Subject: Driverless pallet truck with lidar mast, 200 a year

Hello,

We make warehouse trucks and sell them through dealers. Their customers keep asking for a small driverless pallet truck, with a mast that carries its navigation lidar and a display. We expect to sell 200 a year. The build cost should stay below EUR 12,000.

It carries 1,500 kg with the load centre 600 mm from the fork heel, on Euro pallets (EN 13698-1, 800 x 1,200 mm) entered from the short side. There the openings are 227.5 mm wide either side of a 145 mm centre block, and 100 mm high from the floor. It must lift the pallet at least 80 mm clear of the floor within 5 s. Plan for 300,000 full lifts.

Loads stand up to 1,600 mm high, and the lidar must see over them when they are lifted. The display's centre should be 1,300 to 1,650 mm up. The truck may be 800 mm wide, 2,300 mm long and 2,200 mm high, and must turn within a radius of 2,100 mm. It should weigh no more than 400 kg, as dealers deliver by van.

It works indoors on dry, smooth concrete with short ramps of up to 3 %. We want 1.4 m/s empty and 1 m/s loaded on straight runs, and an eight-hour shift on one charge. Our charging stations are 48 V. One person must be able to swap the battery by hand, lifting no more than 20 kg at a time. A dealer's fitter must be able to change a drive wheel on site with a jack and hand tools.

People walk in the same aisles, so it has to be assessed to ISO 3691-4.

We have a general fabrication and machine shop with welding, coating and assembly. Our usual suppliers cover castings, forgings, plastics, rubber, gears, heat treatment, hydraulics and electronics.

Please send us a design we can build a first truck from.

Regards,
Product management

**Design reasoning**

## What the pallet and the aisle demand

The rated load is 1,500 × 9.81 = 14.7 kN. With 340 kg of truck, 1,840 kg must be driven and stopped.

The forks are 170 mm wide and 540 mm over both. That leaves 27.5 mm at the pallet's centre block and 30 mm at the outer ones. Lowered they are 85 mm high, 15 mm under the opening. A stroke of 120 mm then lifts the pallet 105 mm.

The mass limit settles how the load is carried. A counterbalanced truck, with the pallet 700 mm ahead of its wheels and its own centre 600 mm behind them, needs 1,500 × 700 / 600 = 1,750 kg. So the load stands on rollers near the fork tips.

## Two layout choices

| Choice | Option | Result |
|---|---|---|
| Drive | Two fixed wheels, steered by speed difference | Turns about its own axle, 1.6 m from load rollers that can't swivel and would be dragged sideways |
| | One steered wheel, ±60° | Turning radius 2.23 m: too large |
| | **One steered wheel on the centre line, ±90°** | Turning radius 1.90 m |
| Lift | A cylinder in each fork | 25.7 kN at 120 bar needs a 52 mm bore; with its wall it exceeds the fork's 54 mm inside height |
| | Ball screw | Runs back under load, so it needs a brake |
| | **One cylinder, crank and push rods** | A check valve holds the load |

The load sets the mast's height: lifted, it reaches 1,705 mm, and the lidar looks out at about 1,900 mm.

## Lifting both ends from one ram

The load frame hangs on the chassis by a crank below and two guide links 255 mm above it. All swing equally, 60 mm above and below level, so the frame stays upright and ends where it began lengthwise. The crank also pushes a rod along each fork, which swings a roller rocker down.

- **Roller:** lowered, the pallet puts 14.7 × 1,242 / 1,600 / 2 = 5.7 kN on each. The truck adds about 0.4 kN. Raised, the pallet's share is 5.9 kN. The bought rollers carry 700 kg (6.9 kN) at 4 km/h. Over 5.9 + 0.4 = 6.3 kN that leaves 0.6 kN, which a load about 15 mm off centre uses up. Stronger rollers, or a limit on the offset, must be settled before release.
- **Rod:** 6.1 kN × 140 / 33.2 mm = 25.7 kN. A 35 × 25 mm bar, 952 mm between pins, buckles at about 104 kN.
- **Rocker pin:** a broken one drops the load. At 20 mm it would reach about 420 MPa in bending, on a yield of about 600 MPa. So it is 22 mm thick, and sees 420 × (20 / 22)³ = 316 MPa. The 20 mm rod pin is stressed more: 12.9 kN on an arm of 22 mm gives about 360 MPa.
- **Crank shaft:** rod thrust and the guide link's push on the load frame add up to 31.1 kN at each end. With an arm of 18.8 mm, the 35 mm shaft sees 139 MPa.
- **Cylinder:** the forks rise as fast as the ram, so it needs 14.7 kN plus about 1.1 kN for frame and linkage. On a 46 mm bore that is 95 bar, before friction.

A 100 × 60 × 6 mm box beam ties the fork heels together. Each frame side tapers out 150 mm along its fork, and its weld ends 32 mm above the flange's stretched edge.

## The drive wheel under its steering ring

| Axis | Needs | Has |
|---|---|---|
| Traction | Level, 1.5 % rolling drag: 271 N × 0.115 m = 31 N m; on 3 %: 93 N m | 67 N m rated, 190 peak; 1 kW motor, 22:1 |
| Steering | Standing turn: 0.7 × 5.9 kN × 70 mm / 4 = 72 N m | 110 N m rated, 280 peak; 200 W motor, 200:1 |
| Lift | 15.8 kN, before friction | 18 kN rated; 3.4 l/min gives 34 mm/s |

At 3,000 rpm the 230 mm wheel runs at 1.64 m/s. Its middle lies on the steering axis, and one axle bearing sits almost under it. The wheel is overhung, so five M10 screws release it. A crossed roller ring carries the unit, because braking tilts it with 2.3 kN × 0.4 m = 0.9 kN m. Two sprung casters stand beside the wheel. Rigid ones could lift it off an uneven floor.

## Stopping among people

The spring brake gives 12 × 22 / 0.115 = 2,300 N. That is 1.25 m/s² laden, or 0.5 m from 1.1 m/s. A scanner watches the way ahead, and a rubber edge stands 18 mm before all steel.

Scanners for both flanks would take a large share of EUR 12,000. Instead the safety controller cuts speed to 0.6 m/s beyond 10° of steering, and to 0.3 m/s beyond 30° or forks first. At that speed 1,840 kg can still crush someone against a rack, so each flank needs a safety scanner that stops the truck. Forks first, only two narrow beams at the fork tips guard people, so the new scanners' fields must cover that way too.

## Pieces for 200 trucks a year

| Pieces | Material | Process and what it asks |
|---|---|---|
| Chassis plates, mast, lamp box | S235 | Laser cut, bent or rolled, mast tube sawn; welded, powder coated |
| Forks, frame sides, beams | S355 | Laser cut, bent or sawn; welded, then bored in line |
| Crank, rods, rockers, links | S355 | Cut plate and bar, sawn tube; reamed for bushes |
| Pins, crank shaft | Hardened shaft steel | Turned ends, ground centreless, so one diameter throughout |
| Gear case, lid | Aluminium 6061-T6 | Case milled from three sides; lid laser cut, then machined |
| Traction gears, steering pinion | 16MnCr5 | Hobbed, case hardened, ground |
| Axle, ring gear | 42CrMo4 | Turned; ring gear hobbed |
| Cylinder; ram; piston and gland | S355; C45; cast iron | Turned; barrel honed, ram chromed |
| Deck, doors, lower cover | DC01 | Laser cut; deck bent, cover rolled |
| Front cover | ABS | Vacuum formed, with drafted sides |
| Hood | ABS | Printed |
| Guide pads, electrics plate | S235 | Laser cut, tapped, zinc plated |

An injection mould for the front cover would weigh on 200 sets a year. A forming tool is far cheaper.

## Power, cables and the hose

Motors, power pack, bearings, wheels, drives and sensors are bought. One 28 kg battery would break the lifting limit, so there are two 48 V, 23 Ah packs of 14 kg. They slide out sideways.

The traction motor's cables pass through the ring gear's 56 mm bore into a slack loop. Cables from the fork tips run in conduits and hang in a loop that takes the stroke. The hose hangs in an S of 135 mm radius, against a least radius of 75 mm.

## Building and servicing it

1. Weld, bore and coat both frames.
2. Build the drive unit on the bench and bolt it in. Fit the cylinder and the power pack.
3. Fit the linkage to the load frame, then pin that to the chassis through holes in the side plates.
4. Level the forks by turning the rods' unpinned clevises, then tighten their lock nuts. Shim the guide pads to a 2 mm gap.
5. Fit electrics, batteries, covers and the finished mast.

The mast comes off with four bolts and one connector.

## Check against the brief

| Target | Verdict |
|---|---|
| 200 a year | Met: the only mould is the front cover's forming tool |
| 1,500 kg at 600 mm | Met by the sums above for a centred load; off centre it waits for the choice of rollers; to be proved by a load test |
| Euro pallet | Met: 20 mm at the side, where the frame sides taper out along the forks, and 15 mm above |
| Lift 80 mm in 5 s | Met: 105 mm, full stroke in 3.5 s |
| 300,000 lifts | To be tested; the heel weld is estimated at 450,000 |
| See over 1,600 mm loads | Met: 1,900 against 1,705 mm |
| Display height | Met: 1,460 mm |
| 800 × 2,300 × 2,200 mm | Met: 720 (with the key ring in the left door) × 2,078 × 1,938 mm |
| Turning radius 2,100 mm | Met: 1,900 mm |
| 400 kg | Met on the estimate of 340 kg, about 350 kg with larger packs; to be weighed |
| 1.4 and 1 m/s | Met on straights, nose first: 1.6 and 1.1 m/s |
| 3 % ramps | Met for torque on short ramps: 93 N m is above the rated 67 but under the peak; grip and the motor's heating to be tested |
| Eight hours | Missed if it drives non-stop, otherwise to be tested: 2.2 kWh allows 276 W on average; half laden, half empty, the wheel takes about 190 W, the electronics 80 W and two flank scanners 8 W, or 278 W before losses. Packs of 30 Ah allow 360 W, but need a larger bay; whether the 82 W left cover losses and lifts must be measured |
| 48 V charging | Met for voltage: packs and contact block are 48 V; whether your stations fit its contacts and charge LiFePO4 packs is still to be asked |
| 20 kg battery lift | Met: 14 kg; a 30 Ah pack is estimated at 18 kg, which its maker must confirm |
| Wheel change on site | Met: five screws, truck jacked up |
| ISO 3691-4 | Missed: nothing stops the truck for a person at its flank, or for one behind it who stands clear of the tip beams; to be assessed once each flank has a scanner |
| EUR 12,000 | Not costed, and at risk, as two flank scanners take a large share; suppliers' prices must be added up before release; served by one cylinder, cut sheet and the formed cover |

Weak spots:

- No scanner field covers the flanks, so turns are slow.
- Full braking needs 2,300 N of grip from one tyre. The empty truck weighs only 3.3 kN in all, so its tyre skids. The scanner's field must be set from stops measured down a 3 % ramp, both laden at 1.1 m/s and empty at 1.6 m/s.

- The forks' flanges are estimated at 236 MPa when the pallet's middle board carries everything. That needs a strain test.

## Unwatched flanks and small packs

The model that follows still has one scanner and 23 Ah packs. The flank scanners hold up its release. Their place has to be worked out first: a raised pallet overhangs each side of the chassis by 100 mm, 105 mm above the floor, and would cut off any higher beam. Their fields must also allow for the pallet that the forks are entering.

The packs stay open too: non-stop driving needs more than they hold, so larger ones go in before the series, unless the consumption measured on the first truck shows that 23 Ah lasts your shift. At 30 Ah each would be about 115 × 30 / 23 = 150 mm thick, so the bay has to grow by 35 mm, which pushes the linkage and the forks back.

design.py (build123d, millimetres) builds the pieces and their assembly, and ends with product, the parts list, where each made piece names the folder of its shop programs. Its other words: bodies: what moves as one, the first standing still; joins: how the copies of a body hold; joints: a tree, each at 0 in the pose drawn; stops: copies that meet at the end of a range; loops: pins that close a linkage; couples: gears, screws, belts and cables; rolls: how it runs on the floor; cables: drawn only; order: each copy with the way it comes from, and how far; show: about six seconds of the product at work; along: threaded on before the wire is fixed; carries: the load of its use; yearly: how many are made in a year; spec: the ratings, loads, sizes and flows of such a product; drives: what moves each axis; tools: tool points with their payload; unit: two parts of one bought reducer or screw. Part 1 of 5:

FILE: design.py
"""Driverless pallet truck for 1,500 kg, with a pole mast.

x runs across, y from the nose to the fork tips, z up. The plates of the two welded frames and the covers
are drawn on the truck's datums, everything else about its own origin.
"""
import math
from functools import cache

from build123d import *


SIDES = (-1, 1)
UP, DOWN, LEFT, RIGHT, FRONT, BACK = (0, 0, 1), (0, 0, -1), (-1, 0, 0), (1, 0, 0), (0, -1, 0), (0, 1, 0)
PITCH = {3: 0.5, 4: 0.7, 5: 0.8, 6: 1, 8: 1.25, 10: 1.5}
CLEAR = {3: 3.4, 4: 4.5, 5: 5.5, 6: 6.6, 8: 9, 10: 11}
LEAD_IN, VENT_D = 0.5, 4
STANDOFF_HOLES, CLINCH_HOLE = {3: 4.2, 5: 7.1}, 5.4


# ---------------------------------------------------------------- sketch and placing helpers
def polar(r, angle):
    return r * math.cos(math.radians(angle)), r * math.sin(math.radians(angle))


def tan(angle):
    return math.tan(math.radians(angle))


def ring(count, r, first=0):
    return [polar(r, first + k * 360 / count) for k in range(count)]


def grid(x, y):
    return [(i * x, j * y) for i in SIDES for j in SIDES]


def pairs(*points):
    """Each point and its twin across the centre line."""
    return [(s * p[0], *p[1:]) for p in points for s in SIDES]


def symmetric(*right):
    """A whole outline from its right half."""
    return [*right, *((-p[0], *p[1:]) for p in reversed(right))]


def outline(*corners):
    """A face from corners (x, y), (x, y, radius) or (x, y, -chamfer)."""
    points, cuts = [Vector(c[0], c[1]) for c in corners], []
    for k, p in enumerate(points):
        size = corners[k][2] if len(corners[k]) > 2 else 0
        a, b = (points[k - 1] - p).normalized(), (points[(k + 1) % len(points)] - p).normalized()
        half = math.radians(a.get_angle(b)) / 2
        leg = size / math.tan(half) if size > 0 else -size
        crown = p + (a + b).normalized() * (size / math.sin(half) - size) if size > 0 else None
        cuts.append((p + a * leg, crown, p + b * leg))
    edges = []
    for (start, crown, end), following in zip(cuts, cuts[1:] + cuts[:1]):
        if crown is not None:
            edges.append(Edge.make_three_point_arc(start, crown, end))
        elif (end - start).length > 1e-6:
            edges.append(Edge.make_line(start, end))
        if (following[0] - end).length > 1e-6:
            edges.append(Edge.make_line(end, following[0]))
    return Face(Wire(edges))


def hull(*circles):
    """The face inside a band round circles (x, y, r), which are listed anticlockwise."""
    links = list(zip(circles, circles[1:] + circles[:1]))
    ways = [math.degrees(math.atan2(b[1] - a[1], b[0] - a[0]) - math.acos((a[2] - b[2]) / math.dist(a[:2], b[:2]))) for a, b in links]
    edges = []
    for k, (a, b) in enumerate(links):
        turn = (ways[k] - ways[k - 1]) % 360
        edges.append(Edge.make_three_point_arc(*(Vector(a[:2]) + Vector(polar(a[2], ways[k] - f * turn)) for f in (1, 0.5, 0))))
        edges.append(Edge.make_line(*(Vector(c[:2]) + Vector(polar(c[2], ways[k])) for c in (a, b))))
    return Face(Wire(edges))


def strip(line, t, r):
    """The section of bent sheet, t thick on the left of the line, with the inside radius r."""
    points = [Vector(p) for p in line]
    ways = [(b - a).normalized() for a, b in zip(points, points[1:])]
    right, left = [], []
    for p, a, b in zip(points, ways[:1] + ways, ways + ways[-1:]):
        turn = a.cross(b).Z
        q = p + Vector(UP).cross(a + b) * (t / (1 + a.dot(b)))
        radii = (0, 0) if abs(turn) < 1e-6 else (r + t, r) if turn > 0 else (r, r + t)
        right.append((p.X, p.Y, radii[0]))
        left.append((q.X, q.Y, radii[1]))
    return outline(*right, *reversed(left))


def window(x0, x1, y0, y1, r=0):
    return outline((x0, y0, r), (x1, y0, r), (x1, y1, r), (x0, y1, r))


def holes(points, d, mode=Mode.SUBTRACT):
    """Circles in the open sketch."""
    with Locations(*points):
        Circle(d / 2, mode=mode)


def tapped(places, d, depth):
    """Blind threads in the open part, drilled 2.5 pitches deeper."""
    with Locations(*places):
        CounterBoreHole(round(d - PITCH[d], 1) / 2, d / 2, depth, depth + 2.5 * PITCH[d])


def bearing_seat(place, bearing, relief, depth, play=0):
    """Cuts an H7 seat, in which the outer ring slides, with its lead-in and its shoulder from the open part."""
    r = bearing[1] / 2
    with Locations(place):
        CounterBoreHole(relief / 2, r, bearing[2] + play, depth)
        Cone(r - LEAD_IN, r + LEAD_IN, 2 * LEAD_IN, align=(Align.CENTER, Align.CENTER, Align.MAX), mode=Mode.SUBTRACT)


def on(x, y, z, way=UP):
    """A place whose z points along way."""
    return Plane((x, y, z), x_dir=BACK if way[0] else RIGHT, z_dir=way).location


def level(z):
    return Plane.XY.offset(z)


def facing(y):
    return Plane.XZ.offset(-y)


def beside(x):
    return Plane.YZ.offset(x)


# ---------------------------------------------------------------- sizes: housing
HALF, BODY_L, NOSE_R = 300, 770, 82
DECK_Z, DECK_HALF, SKIN_T, TOP_T = 760, 248, 2, 10
DECK_Y, DECK_HEM_Z, DECK_BEND_R = 162, 676, 12
SKIRT_Z, SKIRT_T = 30, 5  # flush inside with the side plates
FLOOR_Z, FLOOR_T = 146, 10
SIDE_Y, SIDE_T, SIDE_TOP = 140, 5, 698
INNER = HALF - SIDE_T
BAND_BACK, BAND_T, BAND_TOP, BAND_END = 15, 3, 305, 125
LOWER_Z, SEAM_Z, SEAM = 172, 283, 2
COVER_RIM, COVER_WALL, COVER_DRAFT, LAP_DRAFT, COVER_EDGE_R = 160, 3, 2.5, 1.2, 14
COVER_ROWS = [(505, 0, NOSE_R), (523, 13, 78), (780, 108, 22)]  # height, set-back and corner radius of the inside
POCKET_W, POCKET_Z, POCKET_H, POCKET_Y = 96, 670, 28, 80
COVER_SCREWS = pairs((178, 293))
COVER_SIDE_SCREWS = [(150, 330), (150, 620)]
LOWER_SIDE_SCREWS = [(150, 190), (150, 262)]
DECK_SCREWS = [(y, 687) for y in (240, 350, 560, 730)]
LIGHT_Z, LIGHT_H, LIGHT_T, LIGHT_TAIL = 216, 10, 4, 25
EDGE_H, EDGE_D, EDGE_FRONT, EDGE_END = 34, 56, 76, 205  # the edge stands 18 ahead of all steel, and switches within 8
EDGE_SCREW_Z, EDGE_SCREW_X, EDGE_SCREW_Y = 47, 120, 185
DOOR_Y, DOOR_Z = (374, 526), (150, 670)
HATCH_Y, HATCH_Z = (390, 509), (156, 649)
BAY_Y = sum(HATCH_Y) / 2
LOCK_Z, LOCK_D, LOCK_KEY_L, KEY_RING_R = 636, 19, 26, 20
HANDLE_Y, HANDLE_Z = 402, (475, 565)
PEG_PITCH, PEG_NECK, PEG_HEAD, PEG_GAP = 70, 8, 16, SIDE_T + 0.5
PEG_Y, PEG_Z = [BAY_Y + s * PEG_PITCH / 2 for s in SIDES], HATCH_Z[0] + 2  # each peg lies in a V in the sill
DOOR_PIN_AT, DOOR_PIN_D, DOOR_PIN_L = (PEG_Y[0], HATCH_Z[1] + 11), 6, 10
CHARGER_Y, CHARGER_Z, CHARGER_SIZE = 250, 437, (120, 140, 27)
CHARGER_HOLES, CHARGER_STUD = grid(48, 58), 15
PAD_Y, PAD_SCREW_Z, PAD_PITCH = 708, 103, 42
PAD_SCREWS = [(PAD_Y, PAD_SCREW_Z + s * PAD_PITCH / 2) for s in SIDES]
PAD_T, PAD_W, PAD_Z = 10, 35, (40, 280)  # the frame side still covers 115 of the pad at full lift
SHIM_T, SHIM_COUNT = 1, 3  # one to five shims set each pad 2 from the coated frame side

# Scanner and the small fittings on the nose
GUARD_HALF, GUARD_T, GUARD_Y, GUARD_Z, GUARD_FLANGE = 40, 3, -58, (172, 233), 66
GUARD_SCREWS = pairs((55, 186), (55, 226))
HOOP_Z, HOOP_R, HOOP_LEG = (121, 140), 25, -27  # the hoop's ends bear on the skirt; its legs stand behind the scanner's fan
SCANNER_Z, SCANNER_SIZE, SCANNER_SCREWS = 200, (68, 52, 50), pairs((20, 0))
SCANNER_CASE_SCREWS = [on(s * 26, SCANNER_SIZE[1] / 2, 24, BACK) for s in SIDES]  # on its top
FEELER_X, FEELER_Z, FEELER_T, FEELER_SIZE = 175, 66, 2, (11, 26, 20)  # the bracket's underside; the sensor stands upright on its floor
FEELER_HALF, FEELER_LIP, FEELER_SCREWS = 16, 10, pairs((15, 17))
FEELER_LENS, FEELER_LENS_UP, FEELER_WAY_UP = (8, 12), 20, 9  # the lens begins 4 above the lip, and looks out 22 over the safety edge
LIGHT_WAY = (NOSE_R + LIGHT_TAIL / 2, LIGHT_Z)
JUNCTION_AT, JUNCTION_SIZE = (-70, 91), (40, 52, 15)
RESISTOR_AT, RESISTOR_SIZE = (72, 81), (22, 32, 6)
BLOCK_PITCH = 16
SKIRT_WAYS = [*pairs((FEELER_X, FEELER_Z + FEELER_WAY_UP)), (JUNCTION_AT[0] - 12, JUNCTION_AT[1] + 14)]
WAY_D = {"Skirt": 7, "Scanner": 14, "Light": 10, "Floor": 16, "Lamp": 7, "Head": 8, "Speaker": 8, "Conduit": 9, "Battery": 10, "Bus": 7}  # holes for grommets

# Deck controls
BUTTON_Y, BUTTON_PITCH, PANEL_D, PANEL_HOLE = 205, 48, 22, 22.4
CONTROL_X = [k * BUTTON_PITCH for k in range(-3, 4)]
GAUGE_AT = (-200, 240)
STOP_X, STOP_Y = 271, 195
STOP_Z = DECK_Z - (STOP_X - DECK_HALF)
STOP_PLACES = [on(s * STOP_X, STOP_Y, STOP_Z, (s, 0, 1)) for s in SIDES]
PENDANT_Y, PENDANT_SIZE = 588, (108, 64, 58)
PENDANT_KEYS, PENDANT_KEY = [(-38, -12), (-24, -12)], (8, 6)
STICK_AT, CORD_AT = (14, 0, PENDANT_SIZE[2]), (0, -PENDANT_SIZE[1] / 2, 28)

# Mast
MAST_Y, MAST_D, MAST_WALL, MAST_TOP = 690, 76.1, 3.2, 1746
FOOT_SIZE, FOOT_T, FOOT_HOLES, MAST_WAY = (200, 124), 12, grid(82, 42), 56
FOOT_Z = DECK_Z - SKIN_T
MAST_PLUG_Z, MAST_PLUG_SCREWS = (FOOT_Z - TOP_T - 13, FOOT_Z + 32), pairs((36, 0))
TUBE_Z = FOOT_Z + FOOT_T
SCREEN_Z, SCREEN_Y, SCREEN_SIZE, CASE_T, CASE_D = 1460, 592, (252, 161), 1.5, 35
GLASS = (222, 130)
CASE_W, CASE_H = SCREEN_SIZE[0] + 5, SCREEN_SIZE[1] + 5
VESA, BRACKET_T, MAST_PORT = grid(50, 50), 3, 20  # VESA 100
CAMERA_SCREWS = pairs((55, 0))
HEAD_HALF, HEAD_T, HOOD_SCREWS = 92, 5, grid(55, 50)
LEVEL_GAP, LEVEL_T = 3, 5
HOOD_Z = MAST_TOP + HEAD_T + LEVEL_GAP + LEVEL_T
HOOD_H, HOOD_BASE, HOOD_TOP, HOOD_WALL, HOOD_R = 139, 90, 70, 3, 16
HOOD_BAND, HOOD_FACET = 10, 14
LEVEL_EAR, JACK_X, JACK_Y = (118, 32), 108, 20
JACK_SCREWS, LEVEL_SCREWS = grid(JACK_X, JACK_Y), pairs((JACK_X, 0))  # in each ear one screw pulls between two that push
LEVEL_DOWELS, LEVEL_PLAY, HOOD_SCREW_WAY = pairs((76, 30)), 0.1, 10
VENT_PITCH, VENT_SIZE, VENT_Z = 30, (8, 42), 72
LIDAR_D, LIDAR_HEAD_H, LIDAR_SCREWS = 92, 40, ring(3, 36, 90)
SPEAKER_Y = -64
SPEAKER_WAY, SPEAKER_SCREWS = (-6, SPEAKER_Y + 8), pairs((22, SPEAKER_Y))
BOX_HALF, BOX_Y, BOX_H, BOX_T = 64, (-66, 50), 55, 3
MAST_PORT_Z = (SCREEN_Z, MAST_TOP - BOX_H / 2)
SPOT_AT, GROMMET_AT, SPARE_AT, LAMP_WAY = (6, 28), (-42, 38), (-42, 11), (-46, 22)
LAMP_Z = MAST_TOP - BOX_H + LAMP_WAY[1]
SPOT_LEAN, CAMERA_LEAN = 40, 50  # forward from straight down: the spot lies 0.85 m before the nose, and the camera sees the floor from 0.6 m on
SPOT_AXIS = Pos(0, 2, 40) * Rot(90 - SPOT_LEAN, 0, 0)
ARM_L, ARM_H, ARM_T, ARM_TILT, ARM_SCREWS = 52, 30, 6, 7, (22, 38)
ARM_Z, LAMP_TAB = MAST_TOP - 13, 7

# ---------------------------------------------------------------- sizes: chassis
BULKHEAD_Y, BULKHEAD_T = (379, 514), (6, 8)
BAY_FRONT, BAY_BACK = BULKHEAD_Y[0] + BULKHEAD_T[0], BULKHEAD_Y[1]
LUG_FACE = BULKHEAD_Y[1] + BULKHEAD_T[1]
TOP_HALF, REAR_T, REAR_Z = 130, 4, 612
SPINE_T, SHELF_Z, SHELF_T, SHELF_HALF = 8, 460, 5, 283
RAIL_SIZE, RAIL_X, RAIL_PITCH, RAIL_RAMP = (20, 16), (30, 280), 70, (24, 5)
WALL_X, WALL_T, WALL_FLANGE, WALL_Y = 172, 10, 240, 61
WALL_MID = (WALL_Y + BULKHEAD_Y[0]) / 2
DRIVE_BOLT_X, DRIVE_BOLT_Y = 212, (-100, 0, 100)
DRIVE_Y, WELL_R = 210, 167
CASTER_X, CASTER_Y, CASTER_D, CASTER_TRAIL, CASTER_HOLES = 218, 100, 75, 30, grid(28, 35)
FLOOR_WAYS = pairs((140, 36))

# Batteries, power pack and electrics
PACK_SIZE, PACK_Z, SOCKET_T = (264, 115, 296), HATCH_Z[0] + 1, 15
SOCKET_Y, SOCKET_Z, SOCKET_W, SOCKET_PITCH = 28, 412, 34, 56
POLE_D, POLE_L, POLE_SUNK, POLES = 6, 12, 5, pairs((8, 0))
PACK_LEAD_X, PACK_LEAD_Z, BUS_LEAD_Z = 12, (442, 427), 413  # plus and minus, and the pack's CAN lead, through the front bulkhead
PACK_SCREW_Z = SHELF_Z + 22
PUMP_X, PUMP_AXIS, PUMP_HOLES, PUMP_PORT_Y = 100, 85, grid(18, 36), 60
PANEL_T, PANEL_HALF, PANEL_Z, PANEL_WINDOW = 4, 281, (452, 746), 216
PANEL_Y = BULKHEAD_Y[0] - PANEL_T
PANEL_SCREWS = pairs((272, 476), (272, 590), (272, 706))
DUCT_Z, DUCT_X = 612, (-140, 0, 140)
DEVICES = {  # middle on the plate; width, height and depth; the rows of terminals, one for each cable, that face the duct
    "Computer": ((-180, 690), (136, 84, 48), ["scanner lidar display speaker camera service safety supply bus"]),
    "Converter": ((96, 690), (56, 70, 50), ["board computer", "input safety"]),
    "Safety controller": ((175, 690), (90, 70, 70), ["supply board computer contactor precharge drives speed", "deck left_tip right_tip edge scanner lift angle"]),
    "Deck connector": ((244, 690), (36, 70, 50), ["board safety service", "battery converter"]),
    "Traction drive": ((-211, 530), (90, 96, 52), ["motor encoder bus plus minus", "safety"]),
    "Steering drive": ((-122, 530), (76, 96, 52), ["traction safety left_pack right_pack board", "motor encoder supply"]),
    "Charging diode": ((-64, 530), (28, 84, 30), ["in out"]),
    "Battery fuses": ((0, 530), (84, 96, 56), ["logic main charge", "charge_minus precharge main_minus"]),
    "Main contactor": ((78, 530), (56, 76, 56), ["in coil out", "precharge"]),
    "Precharge relay": ((124, 530), (24, 76, 56), ["in out", "coil"]),
    "Branch fuses": ((176, 530), (68, 84, 56), ["in traction steering", "pump minus traction_minus"]),
    "Pump contactor": ((238, 530), (44, 76, 56), ["in coil out"]),
}
EAR, TERMINAL_UP = 7, (22, 42)
DECK_LEADS = ("pendant", "service", "selector", "start", "pause", "key", "reset", "gauge", "left stop", "right stop")
BOARD_AT, BOARD_SIZE, BOARD_T, BOARD_LIFT = (-14, 690), (140, 96), 1.6, 8
BOARD_HOLES = [(k * (BOARD_SIZE[0] / 2 - 5), s * (BOARD_SIZE[1] / 2 - 5)) for k in (-1, 0, 1) for s in SIDES]
BOARD_TOP, BOARD_ROOM, BOARD_COVER_T = BOARD_LIFT + BOARD_T, 12, 1
PLUG_PITCH, PLUG_H = 3, 18  # Micro-Fit 3.0, mated
PLUGS = {  # middle on the board, turn, ways and rows; each latches, and no two are alike
    "Supply": ((61, 20), 90, 2, 1), "Computer": ((-61, -20), 270, 3, 1), "Drives": ((-46, -39), 0, 4, 1), "Mast": ((46, 39), 180, 5, 1), "Hydraulics": ((46, -39), 0, 4, 2),
    "Frame": ((-20, -39), 0, 6, 2), "Safety": ((20, -39), 0, 8, 2), "Nose": ((18, 39), 180, 10, 2), "Deck": ((-32, 39), 180, 12, 2),
}

# ---------------------------------------------------------------- sizes: steered drive unit
# Along the axle, s counts from the middle of the wheel toward the gear case. The wheel is overhung, so that it comes off under the jacked-up truck.
WHEEL_D, WHEEL_W, WHEEL_WEB, WHEEL_BORE, WHEEL_SCREWS = 230, 70, 14, 45, ring(5, 40, 36)  # drive wheel 230 x 70, five holes on 80
AXLE_Z, WEB_S = WHEEL_D / 2, WHEEL_WEB - WHEEL_W / 2
AXLE_D, HUB_D, HUB_T = 35, 100, 12
AXLE_BEARING, LAY_BEARING, ROLLER_BEARING, PINION_BEARING = (35, 72, 17), (15, 32, 9), (20, 47, 14), (30, 55, 19)
AXLE_BEARING_S = (-6, 40)
HOUSING_D, HOUSING_FLANGE, HOUSING_SPIGOT, HOUSING_SCREWS = 90, (135, 8), 85, ring(6, 58, 30)
HOUSING_END = AXLE_BEARING_S[1] + AXLE_BEARING[2]
FINAL_M, LAY_TEETH, WHEEL_TEETH, FINAL_SHIFT = 2, 14, 88, 0.3
FIRST_M, MOTOR_TEETH, GEAR_TEETH = 1.5, 24, 84
STEER_M, PINION_TEETH, RING_TEETH, STEER_BOX = 2, 20, 100, 40
BACKLASH = 0.12
LAY_UP = FINAL_M * (LAY_TEETH + WHEEL_TEETH) / 2
MOTOR_UP = LAY_UP + FIRST_M * (MOTOR_TEETH + GEAR_TEETH) / 2
STEER_X = STEER_M * (PINION_TEETH + RING_TEETH) / 2
CASE_S, DEEP_S, MOTOR_S, SHALLOW_S, LID_S, LID_T = 42, 64, 66, 76, 108, 15
FINAL_S, FINAL_W, FIRST_S, FIRST_W = 69, 22, 94, 12
CARRIER_UP, CARRIER_HALF = 248, 66
SPACER_D, SEAL = 45, (45, 55, 6)
HOUSING_SEAT = (SEAL[1], HOUSING_SPIGOT, HOUSING_END - CASE_S)
SPACERS = {"Bearing spacer": (AXLE_BEARING_S[0] + AXLE_BEARING[2], AXLE_BEARING_S[1]), "Seal spacer": (HOUSING_END, FINAL_S)}
DEEP_ROOM = ((0, 0, 91), (LAY_UP, 0, 24))
SHALLOW_ROOM = ((0, 0, 91), (LAY_UP, 0, 68), (MOTOR_UP, 0, 38))
LID_SCREWS = [(x, s * y) for x, y in ((-70, 70), (52, 88), (160, 62), (226, 44)) for s in SIDES]
LID_DOWELS, DOWEL_D = [(112, -77), (112, 77)], 6
MOTOR_FLANGE, MOTOR_PILOT, MOTOR_SHAFT, MOTOR_SCREWS = 80, 70, 19, ring(4, 45, 45)  # 80 servo flange
MOTOR_SHOULDER_S, MOTOR_END_S, MOTOR_BACK_S, BRAKE_D, BRAKE_L = MOTOR_S + 4, MOTOR_S + 40, MOTOR_S - 128, 102, 44
MOTOR_PINION_L = FIRST_S + FIRST_W + 1 - MOTOR_SHOULDER_S
CASE_SCREWS = [(s, k * y) for s, y in ((54, 54), (78, 24)) for k in SIDES]
MUDGUARD_R, MUDGUARD_T, MUDGUARD_TAB, MUDGUARD_SCREWS = AXLE_Z + 9, 2, (84, 42), [(100, s * 30) for s in SIDES]
RING_Z, RING_W, RING_LAND, RING_BORE = AXLE_Z + CARRIER_UP, 18, 6, 56
SLEW, SLEW_SPLIT, SLEW_SHOULDERS, SLEW_COUNTERBORE = (80, 165, 22), 124, (114, 134), (9.5, 5.4)  # RU124G
SLEW_Z = RING_Z + RING_W + RING_LAND
SLEW_INNER_SCREWS, SLEW_OUTER_SCREWS = ring(10, 97 / 2), ring(10, 148 / 2)
PLATE_T, PLATE_RECESS, PLATE_HALF, PLATE_Y = 15, 2, 232, (-110, 130)
PLATE_Z = SLEW_Z + SLEW[2] - PLATE_RECESS
STEER_PILOT, STEER_SHAFT, STEER_SCREWS = 50, 16, ring(4, 35, 45)  # 60 servo flange
STEER_SHAFT_L, STEER_KEY_L, STEER_KEY_Z = 35, 25, -20
PINION_HOUSING, PINION_LIP = (66, 15), 2
PINION_Z, PINION_BEARING_Z = RING_Z - 1, PLATE_Z - PINION_HOUSING[1] + PINION_LIP
PINION_RECESS = PINION_BEARING_Z + PINION_BEARING[2] - PLATE_Z
PINION_SHOULDER = PINION_BEARING_Z - PINION_Z
STEER_PINION_L = PINION_SHOULDER + PINION_BEARING[2] + 4
MOTOR_LEADS, LOOP_R, LOOP_UP, LOOP_RISE = ((10, 11), (7, -11)), 60, 30, 50  # each cable's diameter and its place off the steering axis; their slack loop
POST_X, POST_T, POST_HALF, POST_FOOT = -80, 3, 38, 40
POST_UP, POST_SCREWS = LOOP_UP + LOOP_RISE, [(POST_X - 24, LOOP_R + s * 22) for s in SIDES]
ANGLE_TURN, ANGLE_CASE, ANGLE_PILOT, ANGLE_SHAFT = 216, (58, 56), (36, 10), (10, 20)  # the safety encoder has a pinion of its own on the ring gear; 58 clamping flange
ANGLE_AT, ANGLE_SCREW_R, ANGLE_FLAT = polar(STEER_X, ANGLE_TURN), 24, 4
ANGLE_SCREWS = ring(3, ANGLE_SCREW_R)
ANGLE_PINION_Z, ANGLE_PINION_W, ANGLE_HUB = RING_Z + 7, 10, (25, 36)
ANGLE_SET_UP = ANGLE_HUB[1] - 7
PEG_R, PEG_D, STEER_RANGE = 89, 10, 90
STOP_PEGS = [polar(PEG_R, s * (180 - STEER_RANGE - 8)) for s in SIDES]
AXLE_KEY = 10
AXLE_KEYSEAT = (FINAL_S + FINAL_W / 2, FINAL_W + AXLE_KEY)  # middle and length; it runs out at the end, for a square-ended key
KEYS = {10: (8, 5), 6: (6, 3.5), 5: (5, 3)}  # DIN 6885: height and depth in the shaft
LAY_SEAT, WEB_HOLE, COUNTERSINK = 20, 24, 22.4
WASHERS = {"End washer": (44, 10, 5), "Pinion washer": (26, 5, 3)}  # diameter, screw and thickness
WASHER_POCKET = (30, 10)
PRESS_FIT, JOURNAL_FIT, GEAR_FIT = 0.02, 0.01, 0.03  # interference of pressed outer rings, inner rings (k5) and the lay gear
BEARING_FLOAT = 0.3
LID_THREAD, MOTOR_THREAD, HOUSING_THREAD, MUDGUARD_THREAD, AXLE_THREAD, DOWEL_DEPTH = 12, 14, 14, 10, 22, 12
LAY_KEY_S, MOTOR_KEY_S = FIRST_S + FIRST_W / 2 + 1, FIRST_S + FIRST_W / 2 - 1

# ---------------------------------------------------------------- sizes: lift and forks
STROKE, LINK_REACH = 120, 200
# At the rated load each rod carries 25.7 kN as the lift begins: 21 MPa on the rod eye's bushes, 23 on the clevis's, 20 on the rocker's and 37 on the crank's.
PIN_D, ROCKER_PIN_D, CLEVIS_PIN_D, ENTRY_PIN_D, SHAFT_D, PIN_PLAY = 20, 22, 22, 12, 35, 0.04
END_PLAY = 0.8  # at each side, for welding and coating
E_CLIPS = {12: (9, 18.5, 1.1)}  # DIN 6799: groove, outside, thickness
CLIPS = {**E_CLIPS, 20: (19, 23.6, 1.2), 22: (21, 26, 1.2), 30: (28.6, 35, 1.5)}  # DIN 471
LUG_T, LUG_REACH, EYE_R, LINK_T = 10, 28, 20, 20
LUG_GAP = LINK_T + 2
HINGE_Y = LUG_FACE + LUG_REACH
PIVOT_Y, CRANK_Z, LINK_Z = HINGE_Y + LINK_REACH, 105, 360
HINGE_Z, LINK_HINGE_Z = CRANK_Z + STROKE / 2, LINK_Z + STROKE / 2
CRANK_ARM, CRANK_LEAN, CRANK_TUBE = 66, 44, (60, 11)
CRANK_BOSS, CRANK_BOSS_L, CRANK_EYE_R = (40, 8), 50, 27  # the tube that holds two bushes for the rod's clevis
CRANK_BUSH = (39, 26, 47, 2)  # ISO 3547: outside and length; the flange's diameter and thickness
KEEPER, KEEPER_STEP = (20, 60, 5), 3.5  # DIN 15058, one size down so that its screw heads clear the housing; the depth of its step in the shaft
KEEPER_FLAT = SHAFT_D / 2 - KEEPER_STEP  # on the shaft's unloaded side
KEEPER_SCREWS = [(KEEPER_FLAT + 0.2 + KEEPER[0] / 2, s * 18) for s in SIDES]
FORK_SPAN, FORK_W, FORK_L, FORK_TOP, FORK_LOW, FORK_T, FORK_BEND_R = 540, 170, 1150, 85, 25, 6, 10  # EN 13698-1 pallet: 27.5 clear of its centre blocks, 30 of the outer ones
FORK_X = (FORK_SPAN - FORK_W) / 2
FRAME_HALF, FRAME_T = FORK_SPAN / 2, 10
LINK_X, FRAME_FACE = FRAME_HALF - LUG_GAP / 2, FRAME_HALF + FRAME_T
SHAFT_HALF, SHAFT_STEP = FRAME_FACE + KEEPER[2] + 1, FRAME_FACE - 0.5
FINGER_GAP = 26  # between the load frame and the housing, ISO 13854
HEEL_BEAM, HEEL_WALL, WEB_T = (60, 100), 6, 8  # the box that ties both fork heels and takes the rods' thrust to the frame sides
FORK_Y = PIVOT_Y + 42
HEEL_Y, HEEL_TOP = FORK_Y + HEEL_BEAM[0], FORK_TOP + HEEL_BEAM[1]
TOE_L, TOE_H = 150, 12  # each frame side tapers out along its fork, so that its weld ends well above the flange's stretched edge
BACK_Y, BACK_T, BACK_TOP = FORK_Y + 2 * HEEL_WALL, 6, 630
WEB_Y, WEB_WAY, HEEL_SENSOR_AT = (BACK_Y, HEEL_Y - 2 * HEEL_WALL), 16, (-25, 55)
TIP_L, TIP_NOSE, BAND_Z, TIP_T = 130, 34, 45, 5
TIP_Y = HEEL_Y + FORK_L - TIP_L
ROCKER_Y, ROCKER_Z, ROCKER_REACH, ROCKER_ARM, ROCKER_LEAN = HEEL_Y + 818, 31, 140, 36, 23
ROLLER_D, ROLLER_W, ROLLER_CORE = 80, 93, 60
ROCKER_T, ROCKER_GAP, ROCKER_TUBE = 12, ROLLER_W + 5, (32, 5)
ROCKER_W, ROCKER_PLATE_X, ROD_EYE_L, ROD_LUG_R = ROCKER_GAP + 2 * ROCKER_T, (ROCKER_GAP + ROCKER_T) / 2, ROCKER_GAP - 2, 17
BOSS_D, BOSS_L, DIMPLE_D, DIMPLE_DEPTH = 34, 12, 5.5, 1.5
BOSS_X = FORK_W / 2 - FORK_T - BOSS_L / 2
ROCKER_HALF = BOSS_X - BOSS_L / 2 - 1
ROLLER_AT = (ROCKER_REACH, ROLLER_D / 2 - ROCKER_Z)
ROD_AT, CRANK_AT = polar(ROCKER_ARM, 90 + ROCKER_LEAN), polar(CRANK_ARM, 270 - CRANK_LEAN)
ROD_START, ROD_END = (PIVOT_Y + CRANK_AT[0], CRANK_Z + CRANK_AT[1]), (ROCKER_Y + ROD_AT[0], ROCKER_Z + ROD_AT[1])
ROD_SPAN = math.dist(ROD_START, ROD_END)
ROD_RISE = math.degrees(math.atan2(ROD_END[1] - ROD_START[1], ROD_END[0] - ROD_START[0]))
ROD_W, ROD_H, ROD_L, ROD_THREAD, STUD_L, STUD_COLLAR = 35, 25, 790, (20, 1.5), 52, 15
ROD_COPE = 12  # the bar's coped end stops this short of the eye's axis
CLEVIS_SLOT, CLEVIS_NECK, CLEVIS_BLOCK, NUT_H = 72, 24, (75, 30, 40), 10  # the necks pass under the crank tube's welds
CLEVIS_L, CLEVIS_GAP = CLEVIS_SLOT + CLEVIS_BLOCK[2], CRANK_BOSS_L + 2
ENTRY_Y, ENTRY_Z, ENTRY_D, ENTRY_W = 60, 32, 40, 30
CONDUIT_D, CONDUIT_Y, CONDUIT_Z = 12, (FORK_Y + 16, TIP_Y - 30), 62
CONDUIT_X = FORK_X - FORK_W / 2 + FORK_T + CONDUIT_D / 2
LEAD_UP, CLIP_TAB, CLIP_Z, HEEL_CLIP_Z = 7, 11, 420, 155  # the loop of the fork cables hangs between two rows of clips
LEADS = {"left tip": -125, "heel": -100, "camera": -75, "right tip": 125}
HEEL_LEADS = (-CONDUIT_X, HEEL_SENSOR_AT[0], CONDUIT_X)
CLIP_HOLES = [(x + CLIP_TAB, CLIP_Z) for x in LEADS.values()]
SENSOR_D, TIP_SENSOR_Z, PALLET_CAMERA_Z, PALLET_CAMERA_SCREWS = 12, CONDUIT_Z, 260, pairs((58, 0))
CYLINDER_Y, CYLINDER_Z, CYLINDER_L = 610, 169, 286
RAM_PIN_Z, EYE_BUSH_L = CYLINDER_Z + CYLINDER_L, 30
RAM_D, RAM_PLAY, BARREL_D, BARREL_BORE, GLAND_THREAD = 40, 0.05, 60, 46, (50, 1.5)
PISTON_L, PISTON_THREAD, SPIGOT_L = 28, (20, 1.5), 13
BASE_NECK, BASE_TOP, BASE_SPIGOT, PORT_Z, PORT = 26, 52, 20, 39, (13.16, 1.337)  # port G1/4; the spigot keeps the piston clear of the weld
PORT_CORE, PORT_L, OIL_WAY = 11.8, 28, 8
ELBOW_REACH, ELBOW_TAIL, ELBOW_STUD, BURST_L, FITTING_BORE = 32, 26, 11, 13, 6
HOSE_D, HOSE_THREAD, HOSE_NUT, HOSE_END_L = 12, (14, 1.5), (17, 16, 10), 50  # EN 857 1SC DN6, least radius 75; the nut's size, length and thread length
HOSE_START = ELBOW_TAIL - HOSE_NUT[2] + HOSE_END_L  # from an elbow's corner to where the hose may bend
GLAND_NECK, GLAND_HEAD, U_CUP, WIPER = 20, 14, (38, 5, 6.5), (48, 5)  # the cup's groove: diameter, place and width
GLAND_NOSE, THREAD_RELIEF, SEAL_LEAD, WELD_RELIEF = 10, 6, 20, (46.6, BASE_SPIGOT - 2)  # the seal's lead-in is in degrees; the bore is wider where the weld draws it in
BARREL_L = BASE_SPIGOT + PISTON_L + STROKE + GLAND_NOSE + GLAND_NECK
RELIEF_UP, THREAD_CORE = BARREL_L - GLAND_NECK - THREAD_RELIEF, 48.4
VENT_UP, RAM_L = RELIEF_UP + THREAD_RELIEF / 2, CYLINDER_L - BASE_TOP - BASE_SPIGOT
HONED_END = RELIEF_UP - (THREAD_CORE - BARREL_BORE) / 2 / tan(SEAL_LEAD)
BEAM_W, BEAM_WALL = 70, 5
LUG_FOOT_T, LUG_FOOT_W, RAM_FOOT_L = 8, 84, 66  # each pair of cylinder lugs is welded to a foot and reamed in line on the bench; only then is the foot welded in
CYLINDER_ROOT, CYLINDER_FOOT_Z = (-17, 105), (FLOOR_Z - 3, 283)  # the lugs' root, from the pin, and the foot behind it
BEAM_Z = RAM_PIN_Z + LUG_REACH + LUG_FOOT_T
ACCESS_D, ACCESS_HOLES = 28, [(HINGE_Y, HINGE_Z), (HINGE_Y, LINK_HINGE_Z), (CYLINDER_Y, CYLINDER_Z), (CYLINDER_Y, RAM_PIN_Z)]  # for a drift and the pliers, and at the hinges for the reamer
SWITCH_HOLES = [(80, -42), (80, 42)]  # the guide link covers one switch 7 before each end of the stroke
PIN_GRIPS = {  # diameter, and the width that the pin spans
    "Lug pin": (PIN_D, LUG_GAP + 2 * LUG_T),
    "Clevis pin": (CLEVIS_PIN_D, CLEVIS_GAP + 2 * LUG_T),
    "Cylinder pin": (PIN_D, RAM_D + 2 + 2 * LUG_T),
    "Roller axle": (PIN_D, ROCKER_W),
    "Entry pin": (ENTRY_PIN_D, ENTRY_W + 2 + 2 * TIP_T),
}


# ---------------------------------------------------------------- covers
def nose(grow, end):
    """The plan of the nose, grown outward, back to y = end."""
    return [(-HALF - grow, end), (-HALF - grow, -grow), (HALF + grow, -grow), (HALF + grow, end)]


def wall_outline(bottom, top=DECK_Z - SKIN_T - 1):
    """A cross wall between the sides and under the shoulders."""
    reach = DECK_HALF + DECK_Z - 3 * SKIN_T
    return symmetric((INNER, bottom), (INNER, reach - INNER), (reach - top, top))


@cache
def cover_body(grow, bottom, rim):
    """The room inside the front cover, grown outward. Its sides have draft, less so where they lap the side plates."""
    rows, half = [(bottom, *COVER_ROWS[0][1:]), *COVER_ROWS], HALF + grow
    leans = [math.degrees(math.atan2(b[1] - a[1], b[0] - a[0])) for a, b in zip(rows, rows[1:])]
    with BuildPart() as body:
        for (z, back, r), below, above in zip(rows, leans[:1] + leans, leans + leans[-1:]):
            out, up = polar(grow / math.cos(math.radians(above - below) / 2), (above + below) / 2)
            with BuildSketch(level(z + up)):
                add(outline(*symmetric((half - (SIDE_Y - back + out) * tan(COVER_DRAFT), back - out, r + grow), (half, SIDE_Y), (half + (rim - SIDE_Y) * tan(LAP_DRAFT), rim))))
        loft(ruled=True)
        for y in (-20, rim + 10):
            rise = grow - SKIN_T - (COVER_RIM - y) * tan(COVER_DRAFT)
            x, z = DECK_HALF + rise * tan(22.5), DECK_Z + rise
            with BuildSketch(facing(y)):
                add(outline(*symmetric((x + 100, 0), (x + 100, z - 100), (x, z, 20 + grow))))
        loft(ruled=True, mode=Mode.INTERSECT)
        crown = [f for f in body.faces() if f.bounding_box().min.Z > 680]
        fillet([e for f in crown for e in f.edges() if sum(e in g.edges() for g in crown) == 1 and e.center().Y < rim - 1], COVER_EDGE_R + grow)
        for y, flare in ((POCKET_Y - grow, 0), (POCKET_Y - 40, (40 - grow) * tan(5))):  # finger pocket
            with BuildSketch(facing(y)), Locations((0, POCKET_Z)):
                RectangleRounded(POCKET_W + 2 * (flare + COVER_WALL - grow), POCKET_H - 4 + 2 * (flare + COVER_WALL - grow), 4 + flare + COVER_WALL - grow)
        loft(ruled=True, mode=Mode.SUBTRACT)
        near = [f for f in body.faces() if abs(f.center().Z - POCKET_Z) < POCKET_H and f.bounding_box().size.X < 2 * POCKET_W and abs(f.center().X) < POCKET_W]
        fillet([e for f in near for e in f.edges() if sum(e in g.edges() for g in near) == 1], 1 + grow)
        fillet(body.faces().filter_by(Plane.XZ).sort_by_distance((0, POCKET_Y, POCKET_Z))[0].edges(), 4.5 - grow)
    return body.part


def make_front_cover():
    with BuildPart() as cover:
        add(cover_body(COVER_WALL, SEAM_Z + SEAM / 2, COVER_RIM))
        add(cover_body(0, SEAM_Z - 30, COVER_RIM + 15), mode=Mode.SUBTRACT)
        with BuildSketch(Plane.XZ):
            holes(COVER_SCREWS, CLEAR[5], Mode.ADD)
        extrude(amount=10, both=True, mode=Mode.SUBTRACT)
        with BuildSketch(Plane.YZ):
            holes(COVER_SIDE_SCREWS, CLEAR[5], Mode.ADD)
        extrude(amount=HALF + 10, both=True, mode=Mode.SUBTRACT)
    return cover.part


def make_lower_cover():
    with BuildPart() as cover:
        with BuildSketch(level(LOWER_Z)):
            add(strip(nose(SKIN_T, COVER_RIM), SKIN_T, NOSE_R))
        extrude(amount=SEAM_Z - SEAM / 2 - LOWER_Z)
        with BuildSketch(Plane.XZ):
            holes(GUARD_SCREWS, CLEAR[5], Mode.ADD)
            holes([(x, SCANNER_Z) for x, _ in SCANNER_SCREWS], CLEAR[4], Mode.ADD)
            holes([(0, SCANNER_Z)], WAY_D["Scanner"], Mode.ADD)
        extrude(amount=SKIN_T, mode=Mode.SUBTRACT)
        with BuildSketch(Plane.YZ):
            holes(LOWER_SIDE_SCREWS, CLEAR[5], Mode.ADD)
            holes([LIGHT_WAY], 6, Mode.ADD)
        extrude(amount=HALF + 10, both=True, mode=Mode.SUBTRACT)
    return cover.part


def make_deck():
    edge = HALF + SKIN_T
    with BuildPart() as deck:
        with BuildSketch(facing(DECK_Y)):
            add(strip(symmetric((edge, DECK_HEM_Z), (edge, DECK_Z - edge + DECK_HALF), (DECK_HALF, DECK_Z)), SKIN_T, DECK_BEND_R))
        extrude(amount=DECK_Y - BODY_L)
        with BuildSketch(level(DECK_Z)):
            holes([*((x, BUTTON_Y) for x in CONTROL_X), GAUGE_AT], PANEL_HOLE, Mode.ADD)
            half, front = FOOT_SIZE[0] / 2 + SEAM, MAST_Y - FOOT_SIZE[1] / 2 - SEAM
            add(window(-half, half, front, BODY_L + 20, 14))  # the deck lifts off round the mast's foot
        extrude(amount=-SKIN_T, mode=Mode.SUBTRACT)
        with Locations(*STOP_PLACES):
            Hole(PANEL_HOLE / 2, 5)
        with BuildSketch(Plane.YZ):
            holes(DECK_SCREWS, CLEAR[6], Mode.ADD)
        extrude(amount=edge, both=True, mode=Mode.SUBTRACT)
    return deck.part


def make_battery_door():
    with BuildPart() as door:
        with BuildSketch(Plane.YZ):
            add(window(*DOOR_Y, *DOOR_Z, 8))
            holes([(BAY_Y, LOCK_Z)], LOCK_D + 0.3)
            holes([(HANDLE_Y, z) for z in HANDLE_Z], CLEAR[5])
        extrude(amount=SKIN_T)
    return door.part


def make_door_peg():
    """Two of these hold the door's lower edge. Once the door's pin has left its hole, their cones ride out over the sill."""
    top = PEG_GAP + (PEG_HEAD - PEG_NECK) / 2
    with BuildPart() as peg:
        with BuildSketch(Plane.XZ):
            add(outline((0, 0), (PEG_NECK / 2, 0), (PEG_NECK / 2, PEG_GAP), (PEG_HEAD / 2, top), (PEG_HEAD / 2, top + 2, -LEAD_IN), (0, top + 2)))
        revolve()
    return peg.part


def make_scanner_guard():
    y = -SKIN_T
    with BuildPart() as guard:
        with BuildSketch(level(HOOP_Z[1])):
            add(strip(symmetric((-GUARD_FLANGE, y - GUARD_T), (-GUARD_HALF, y - GUARD_T), (-GUARD_HALF, GUARD_Y)), GUARD_T, GUARD_T))
        extrude(amount=GUARD_Z[1] - HOOP_Z[1])
        with BuildSketch(Plane.YZ):  # below the box, two legs carry the hoop
            add(window(GUARD_Y - 10, HOOP_LEG, HOOP_Z[0] - 10, GUARD_Z[0], 3))
            add(window(y - 4 * GUARD_T, 10, HOOP_Z[0] - 10, GUARD_Z[0], 3))
        extrude(amount=GUARD_FLANGE, both=True, mode=Mode.SUBTRACT)
        with BuildSketch(Plane.XZ):
            holes(GUARD_SCREWS, CLEAR[5], Mode.ADD)
            with Locations((0, SCANNER_Z)):
                RectangleRounded(32, 16, 2)
        extrude(amount=-GUARD_Y, mode=Mode.SUBTRACT)
    return guard.part


def make_guard_hoop():
    with BuildPart() as hoop:
        with BuildSketch(level(HOOP_Z[0])):
            add(strip(symmetric((-GUARD_HALF, 0), (-GUARD_HALF, GUARD_Y)), GUARD_T, HOOP_R))
        extrude(amount=HOOP_Z[1] - HOOP_Z[0])
    return hoop.part


# ---------------------------------------------------------------- chassis weldment
def block_screws(at):
    return [(at[0], at[1] + s * BLOCK_PITCH / 2) for s in SIDES]


def make_skirt():
    with BuildPart() as skirt:
        with BuildSketch(level(SKIRT_Z)):
            add(strip(nose(0, BODY_L), SKIRT_T, NOSE_R - SKIRT_T))
        extrude(amount=FLOOR_Z - SKIRT_Z)
        with BuildSketch(Plane.XZ):
            holes(pairs((EDGE_SCREW_X, EDGE_SCREW_Z)), CLEAR[6], Mode.ADD)
            holes([*pairs(*((FEELER_X + x, FEELER_Z + z) for x, z in FEELER_SCREWS)), *block_screws(JUNCTION_AT), *block_screws(RESISTOR_AT)], 4, Mode.ADD)
            holes(SKIRT_WAYS, WAY_D["Skirt"], Mode.ADD)
        extrude(amount=-SKIRT_T, mode=Mode.SUBTRACT)
        with BuildSketch(Plane.YZ):
            holes([(EDGE_SCREW_Y, EDGE_SCREW_Z)], CLEAR[6], Mode.ADD)
            holes(PAD_SCREWS, CLEAR[8], Mode.ADD)
        extrude(amount=HALF, both=True, mode=Mode.SUBTRACT)
    return skirt.part


def pad_face(hole):
    """About the middle between the pad's two screws."""
    with BuildSketch() as face:
        add(window(-PAD_W / 2, PAD_W / 2, *(z - PAD_SCREW_Z for z in PAD_Z)))
        holes([(0, z - PAD_SCREW_Z) for _, z in PAD_SCREWS], hole)
    return face.sketch


def make_guide_pad():
    """Takes the load frame's side blows at any lift, and passes them to the wall behind it. The frame side never leaves it, so no gap opens for a finger."""
    with BuildPart() as pad:
        extrude(pad_face(8), PAD_T, dir=UP)
    return pad.part


def make_guide_shim():
    with BuildPart() as shim:
        extrude(pad_face(CLEAR[8]), SHIM_T, dir=UP)
    return shim.part


def make_floor_plate():
    with BuildPart() as floor:
        with BuildSketch(level(FLOOR_Z)):
            add(outline(*symmetric((HALF - SKIRT_T, SKIRT_T, NOSE_R - SKIRT_T), (HALF - SKIRT_T, LUG_FACE))))
            holes([(0, DRIVE_Y)], 2 * WELL_R)
            holes(FLOOR_WAYS, WAY_D["Floor"])
            holes(pairs(*((CASTER_X + x, CASTER_Y + y) for x, y in CASTER_HOLES)), 8)
        extrude(amount=-FLOOR_T)
    return floor.part


def make_nose_band():
    """Closes the groove round the nose, and carries the covers on standoffs."""
    with BuildPart() as band:
        with BuildSketch(level(FLOOR_Z)):
            add(strip(nose(-BAND_BACK, BAND_END), BAND_T, NOSE_R - BAND_BACK - BAND_T))
        extrude(amount=BAND_TOP - FLOOR_Z)
        with BuildSketch(facing(BAND_BACK)):
            holes(GUARD_SCREWS + COVER_SCREWS, STANDOFF_HOLES[5], Mode.ADD)
            holes([(0, SCANNER_Z)], WAY_D["Scanner"], Mode.ADD)
        extrude(amount=-BAND_T, mode=Mode.SUBTRACT)
        with BuildSketch(Plane.YZ):
            holes([LIGHT_WAY], WAY_D["Light"], Mode.ADD)
        extrude(amount=HALF, both=True, mode=Mode.SUBTRACT)
    return band.part


def make_side_plate(side):
    with BuildPart() as plate:
        with BuildSketch(Plane.YZ):
            add(outline((SIDE_Y, FLOOR_Z), (BODY_L, FLOOR_Z), (BODY_L, SIDE_TOP), (SIDE_Y, SIDE_TOP, -20)))
            add(window(*HATCH_Y, *HATCH_Z, 5), mode=Mode.SUBTRACT)
            holes(COVER_SIDE_SCREWS + LOWER_SIDE_SCREWS + DECK_SCREWS, 5)
            holes(ACCESS_HOLES, ACCESS_D)
            holes([DOOR_PIN_AT], DOOR_PIN_D + 1)
            apex = PEG_Z - PEG_NECK / math.sqrt(2)
            for y in PEG_Y:
                add(outline((y, apex), (y + 10, apex + 10), (y - 10, apex + 10)), mode=Mode.SUBTRACT)
            if side < 0:
                holes([(CHARGER_Y + y, CHARGER_Z + z) for y, z in CHARGER_HOLES], 5)
                holes([(CHARGER_Y, CHARGER_Z)], 56)
        extrude(amount=SIDE_T)
    return plate.part

def make_front_bulkhead():
    with BuildPart() as wall:
        with BuildSketch(Plane.XZ):
            add(outline(*wall_outline(FLOOR_Z)))
            add(window(-PANEL_WINDOW, PANEL_WINDOW, PANEL_Z[0] + 16, PANEL_Z[1] - 4, 12), mode=Mode.SUBTRACT)
            holes(pairs(*((PACK_LEAD_X, z) for z in PACK_LEAD_Z)), WAY_D["Battery"])
            holes(pairs((PACK_LEAD_X, BUS_LEAD_Z)), WAY_D["Bus"])
            for s in SIDES:
                add(window(s * 35, s * (WALL_X - 30), FLOOR_Z + 70, PLATE_Z - 8, 20), mode=Mode.SUBTRACT)
            holes(PANEL_SCREWS, 5)
            holes([p for name in DEVICES for p in ear_holes(name) if abs(p[0]) > PANEL_WINDOW], 8)
        extrude(amount=-BULKHEAD_T[0])
    return wall.part


def make_rear_bulkhead():
    with BuildPart() as wall:
        with BuildSketch(Plane.XZ):
            add(outline(*wall_outline(FLOOR_Z, DECK_Z - SKIN_T - TOP_T)))
            add(window(-205, 205, SHELF_Z + 35, 712, 25), mode=Mode.SUBTRACT)
            for s in SIDES:
                add(window(s * 85, s * 205, 245, SHELF_Z - 60, 25), mode=Mode.SUBTRACT)
            holes(CLIP_HOLES, 4)
        extrude(amount=-BULKHEAD_T[1])
    return wall.part


def make_spine():
    with BuildPart() as spine:
        with BuildSketch(Plane.YZ):
            add(window(BAY_FRONT, BAY_BACK, FLOOR_Z, SHELF_Z))
            holes([(BAY_Y + y, SOCKET_Z + z) for y, z in grid(SOCKET_Y, SOCKET_PITCH / 2)], 5)
        extrude(amount=SPINE_T / 2, both=True)
    return spine.part


def make_shelf():
    with BuildPart() as shelf:
        with BuildSketch(facing(BAY_FRONT)):
            add(strip(symmetric((-SHELF_HALF, PACK_SCREW_Z + 10), (-SHELF_HALF, SHELF_Z)), SHELF_T, SHELF_T))
        extrude(amount=BAY_FRONT - BAY_BACK)
        with BuildSketch(level(SHELF_Z)):
            holes([(PUMP_X + x, BAY_Y + y) for x, y in PUMP_HOLES], CLEAR[6], Mode.ADD)
        extrude(amount=SHELF_T, mode=Mode.SUBTRACT)
        with BuildSketch(Plane.YZ):
            holes([(BAY_Y, PACK_SCREW_Z)], 5, Mode.ADD)
        extrude(amount=SHELF_HALF, both=True, mode=Mode.SUBTRACT)
    return shelf.part


def make_battery_rail():
    """Its ramp lifts a pack that is pushed in over the sill."""
    (width, height), length, (run, rise) = RAIL_SIZE, RAIL_X[1] - RAIL_X[0], RAIL_RAMP
    with BuildPart() as rail:
        with BuildSketch(Plane.XZ):
            add(outline((0, 0), (length, 0), (length, height - rise), (length - run, height), (0, height)))
        extrude(amount=width / 2, both=True)
    return rail.part


def make_drive_wall():
    with BuildPart() as wall:
        with BuildSketch(Plane.XZ):
            add(strip([(WALL_FLANGE, PLATE_Z), (WALL_X, PLATE_Z), (WALL_X, FLOOR_Z)], WALL_T, 16))
        extrude(amount=WALL_MID - WALL_Y, both=True)
        with BuildSketch(beside(WALL_X)):
            add(window(-95, 95, FLOOR_Z + 50, PLATE_Z - 70, 30))
        extrude(amount=WALL_T, mode=Mode.SUBTRACT)
        with BuildSketch(level(PLATE_Z)):
            holes([(DRIVE_BOLT_X, y) for y in DRIVE_BOLT_Y], 10, Mode.ADD)
        extrude(amount=-WALL_T, mode=Mode.SUBTRACT)
    return wall.part


def make_top_plate():
    with BuildPart() as plate:
        with BuildSketch():
            add(window(-TOP_HALF, TOP_HALF, BAY_BACK - MAST_Y, BODY_L - REAR_T - MAST_Y))
            holes([(0, 0)], MAST_WAY)
            holes(MAST_PLUG_SCREWS, 4)
            holes(FOOT_HOLES, 10)
        extrude(amount=-TOP_T)
    return plate.part


def make_rear_panel():
    with BuildPart() as panel:
        with BuildSketch(Plane.XZ):
            add(outline(*wall_outline(REAR_Z)))
        extrude(amount=REAR_T)
    return panel.part


def set_screw_hole(x=0, y=0, way=BACK):
    """Cuts the M5 thread for the screw that keeps a pin from turning, from the open part."""
    with Locations(on(*(Vector(x, y) + Vector(way) * (EYE_R + 2)), way)):
        Hole(2.5, EYE_R + 2)


def make_lug(reach=LUG_REACH):
    with BuildPart() as lug:
        with BuildSketch():
            Circle(EYE_R)
            add(outline((-reach, -EYE_R - 4), (0, -EYE_R), (0, EYE_R), (-reach, EYE_R + 4)))
            holes([(0, 0)], PIN_D)
        extrude(amount=LUG_T / 2, both=True)
        set_screw_hole()
    return lug.part


def make_frame_lug():
    return make_lug(BACK_Y - PIVOT_Y)


def make_switch_lug():
    """The inner lug of the right guide link also holds the two end switches of the lift."""
    x, y = SWITCH_HOLES[1]
    with BuildPart() as lug:
        with BuildSketch():
            add(outline((-LUG_REACH, -EYE_R - 4), (x + 14, -y - 16, 12), (x + 14, y + 16, 12), (-LUG_REACH, EYE_R + 4)))
            holes([(0, 0)], PIN_D)
            holes(SWITCH_HOLES, SENSOR_D)
        extrude(amount=LUG_T / 2, both=True)
    return lug.part


def make_cylinder_lug():
    root, (low, high) = LUG_FACE + LUG_FOOT_T - CYLINDER_Y, CYLINDER_ROOT
    with BuildPart() as lug:
        with BuildSketch():
            add(outline((root, low), (-34, -26, 15), (22, -26, 18), (22, 22, 18), (-34, 22, 15), (root, high)))
            holes([(0, 0)], PIN_D)
        extrude(amount=LUG_T / 2, both=True)
        set_screw_hole(way=RIGHT)
    return lug.part


def make_lug_foot(length):
    with BuildPart() as foot:
        with BuildSketch():
            RectangleRounded(LUG_FOOT_W, length, 4)
        extrude(amount=LUG_FOOT_T)
    return foot.part


def make_cylinder_foot():
    return make_lug_foot(CYLINDER_FOOT_Z[1] - CYLINDER_FOOT_Z[0])


def make_ram_foot():
    return make_lug_foot(RAM_FOOT_L)


# ---------------------------------------------------------------- mast
def make_mast_foot():
    with BuildPart() as foot:
        with BuildSketch():
            RectangleRounded(*FOOT_SIZE, 12)
            holes([(0, 0)], MAST_WAY)
            holes(FOOT_HOLES, CLEAR[10])
        extrude(amount=FOOT_T)
    return foot.part


def make_mast_tube():
    with BuildPart() as tube:
        with BuildSketch():
            Circle(MAST_D / 2)
            Circle(MAST_D / 2 - MAST_WALL, mode=Mode.SUBTRACT)
        extrude(amount=MAST_TOP - TUBE_Z)
        with BuildSketch(Plane.XZ):  # cable ways to the display and the lamps
            holes([(0, z - TUBE_Z) for z in MAST_PORT_Z], MAST_PORT, Mode.ADD)
        extrude(amount=MAST_D, mode=Mode.SUBTRACT)
    return tube.part


def make_display_bracket():
    web, half = SCREEN_Y + CASE_D - MAST_Y, 66
    with BuildPart() as bracket:
        with BuildSketch(Plane.YZ):
            add(strip([(-18, half), (web, half), (web, -half), (-18, -half)], BRACKET_T, BRACKET_T))
        extrude(amount=half - 4, both=True)
        with BuildSketch():
            Circle(MAST_D / 2)
        extrude(amount=half, both=True, mode=Mode.SUBTRACT)
        with BuildSketch(facing(web)):
            holes(VESA, CLEAR[4], Mode.ADD)
            Circle(12)
        extrude(amount=-BRACKET_T, mode=Mode.SUBTRACT)
    return bracket.part


def tray(w, h, depth, t):
    """Adds a sheet tray with four flanges to the open part; its back lies on z = 0."""
    for plane, half, length in ((Plane.XZ, w / 2, h / 2), (Plane.YZ, h / 2, w / 2)):
        extrude(plane * strip(symmetric((-half, depth), (-half, 0)), t, t), length - 2 * t - 0.5, both=True)


def make_display_case():
    with BuildPart() as case:
        tray(CASE_W, CASE_H, CASE_D, CASE_T)
        with BuildSketch():
            holes(VESA, CLEAR[4], Mode.ADD)
            Circle(12)
        extrude(amount=CASE_T, mode=Mode.SUBTRACT)
        with BuildSketch(facing(-CASE_H / 2)), Locations((0, CASE_D / 2 - 2)):
            holes(CAMERA_SCREWS, CLINCH_HOLE, Mode.ADD)
            Circle(5)
        extrude(amount=-CASE_T, mode=Mode.SUBTRACT)
    return case.part


def make_head_plate():
    """The heads of the hood's screws pass through it."""
    with BuildPart() as plate:
        with BuildSketch():
            RectangleRounded(2 * HEAD_HALF, 2 * HEAD_HALF, HOOD_R)
            RectangleRounded(2 * LEVEL_EAR[0], 2 * LEVEL_EAR[1], 6)
            holes([(0, 0)], 30)
            holes(HOOD_SCREWS, HOOD_SCREW_WAY)
            holes(LEVEL_SCREWS, 5)
            holes(LEVEL_DOWELS, DOWEL_D)
            holes([SPEAKER_WAY], WAY_D["Head"])
        extrude(amount=HEAD_T)
    return plate.part


def make_level_plate():
    """Carries the lidar. Four jack screws set the scan level, two screws pull it down on them, and two dowels keep its heading. The hood comes off without moving it."""
    with BuildPart() as plate:
        with BuildSketch():
            RectangleRounded(2 * HEAD_HALF, 2 * HEAD_HALF, HOOD_R)
            RectangleRounded(2 * LEVEL_EAR[0], 2 * LEVEL_EAR[1], 6)
            holes([(0, 0)], 30)
            holes(HOOD_SCREWS + LEVEL_SCREWS, CLEAR[5])
            holes(JACK_SCREWS, 5)
            holes(LEVEL_DOWELS[:1], DOWEL_D + LEVEL_PLAY)
            with Locations(LEVEL_DOWELS[1]):
                SlotOverall(DOWEL_D + 3, DOWEL_D + 2 * LEVEL_PLAY, mode=Mode.SUBTRACT)
            holes(LIDAR_SCREWS, CLEAR[4])
            holes(SPEAKER_SCREWS, CLEAR[4])
            holes([SPEAKER_WAY], WAY_D["Speaker"])
        extrude(amount=LEVEL_T)
    return plate.part


def make_lamp_box():
    with BuildPart() as box:
        with BuildSketch():
            add(strip(symmetric((-BOX_HALF, BOX_Y[1]), (-BOX_HALF, BOX_Y[0])), BOX_T, BOX_T))
        extrude(amount=BOX_H)
        with BuildSketch(facing(BOX_Y[0])):
            holes([SPOT_AT], CLEAR[8], Mode.ADD)
            holes([GROMMET_AT], 12.3, Mode.ADD)
            holes([SPARE_AT], 9, Mode.ADD)
        extrude(amount=-BOX_T, mode=Mode.SUBTRACT)
        with BuildSketch(Plane.YZ):
            holes([LAMP_WAY], WAY_D["Lamp"], Mode.ADD)
        extrude(amount=BOX_HALF, both=True, mode=Mode.SUBTRACT)
    return box.part


def make_lamp_arm():
    with BuildPart() as arm:
        with BuildSketch():
            add(outline((0, 10 - ARM_H), (ARM_L, 10 - ARM_H, 4), (ARM_L, 7, 4), (0, 10)))
            holes([polar(r, -ARM_TILT) for r in ARM_SCREWS], CLEAR[5])
        extrude(amount=ARM_T / 2, both=True)
    return arm.part
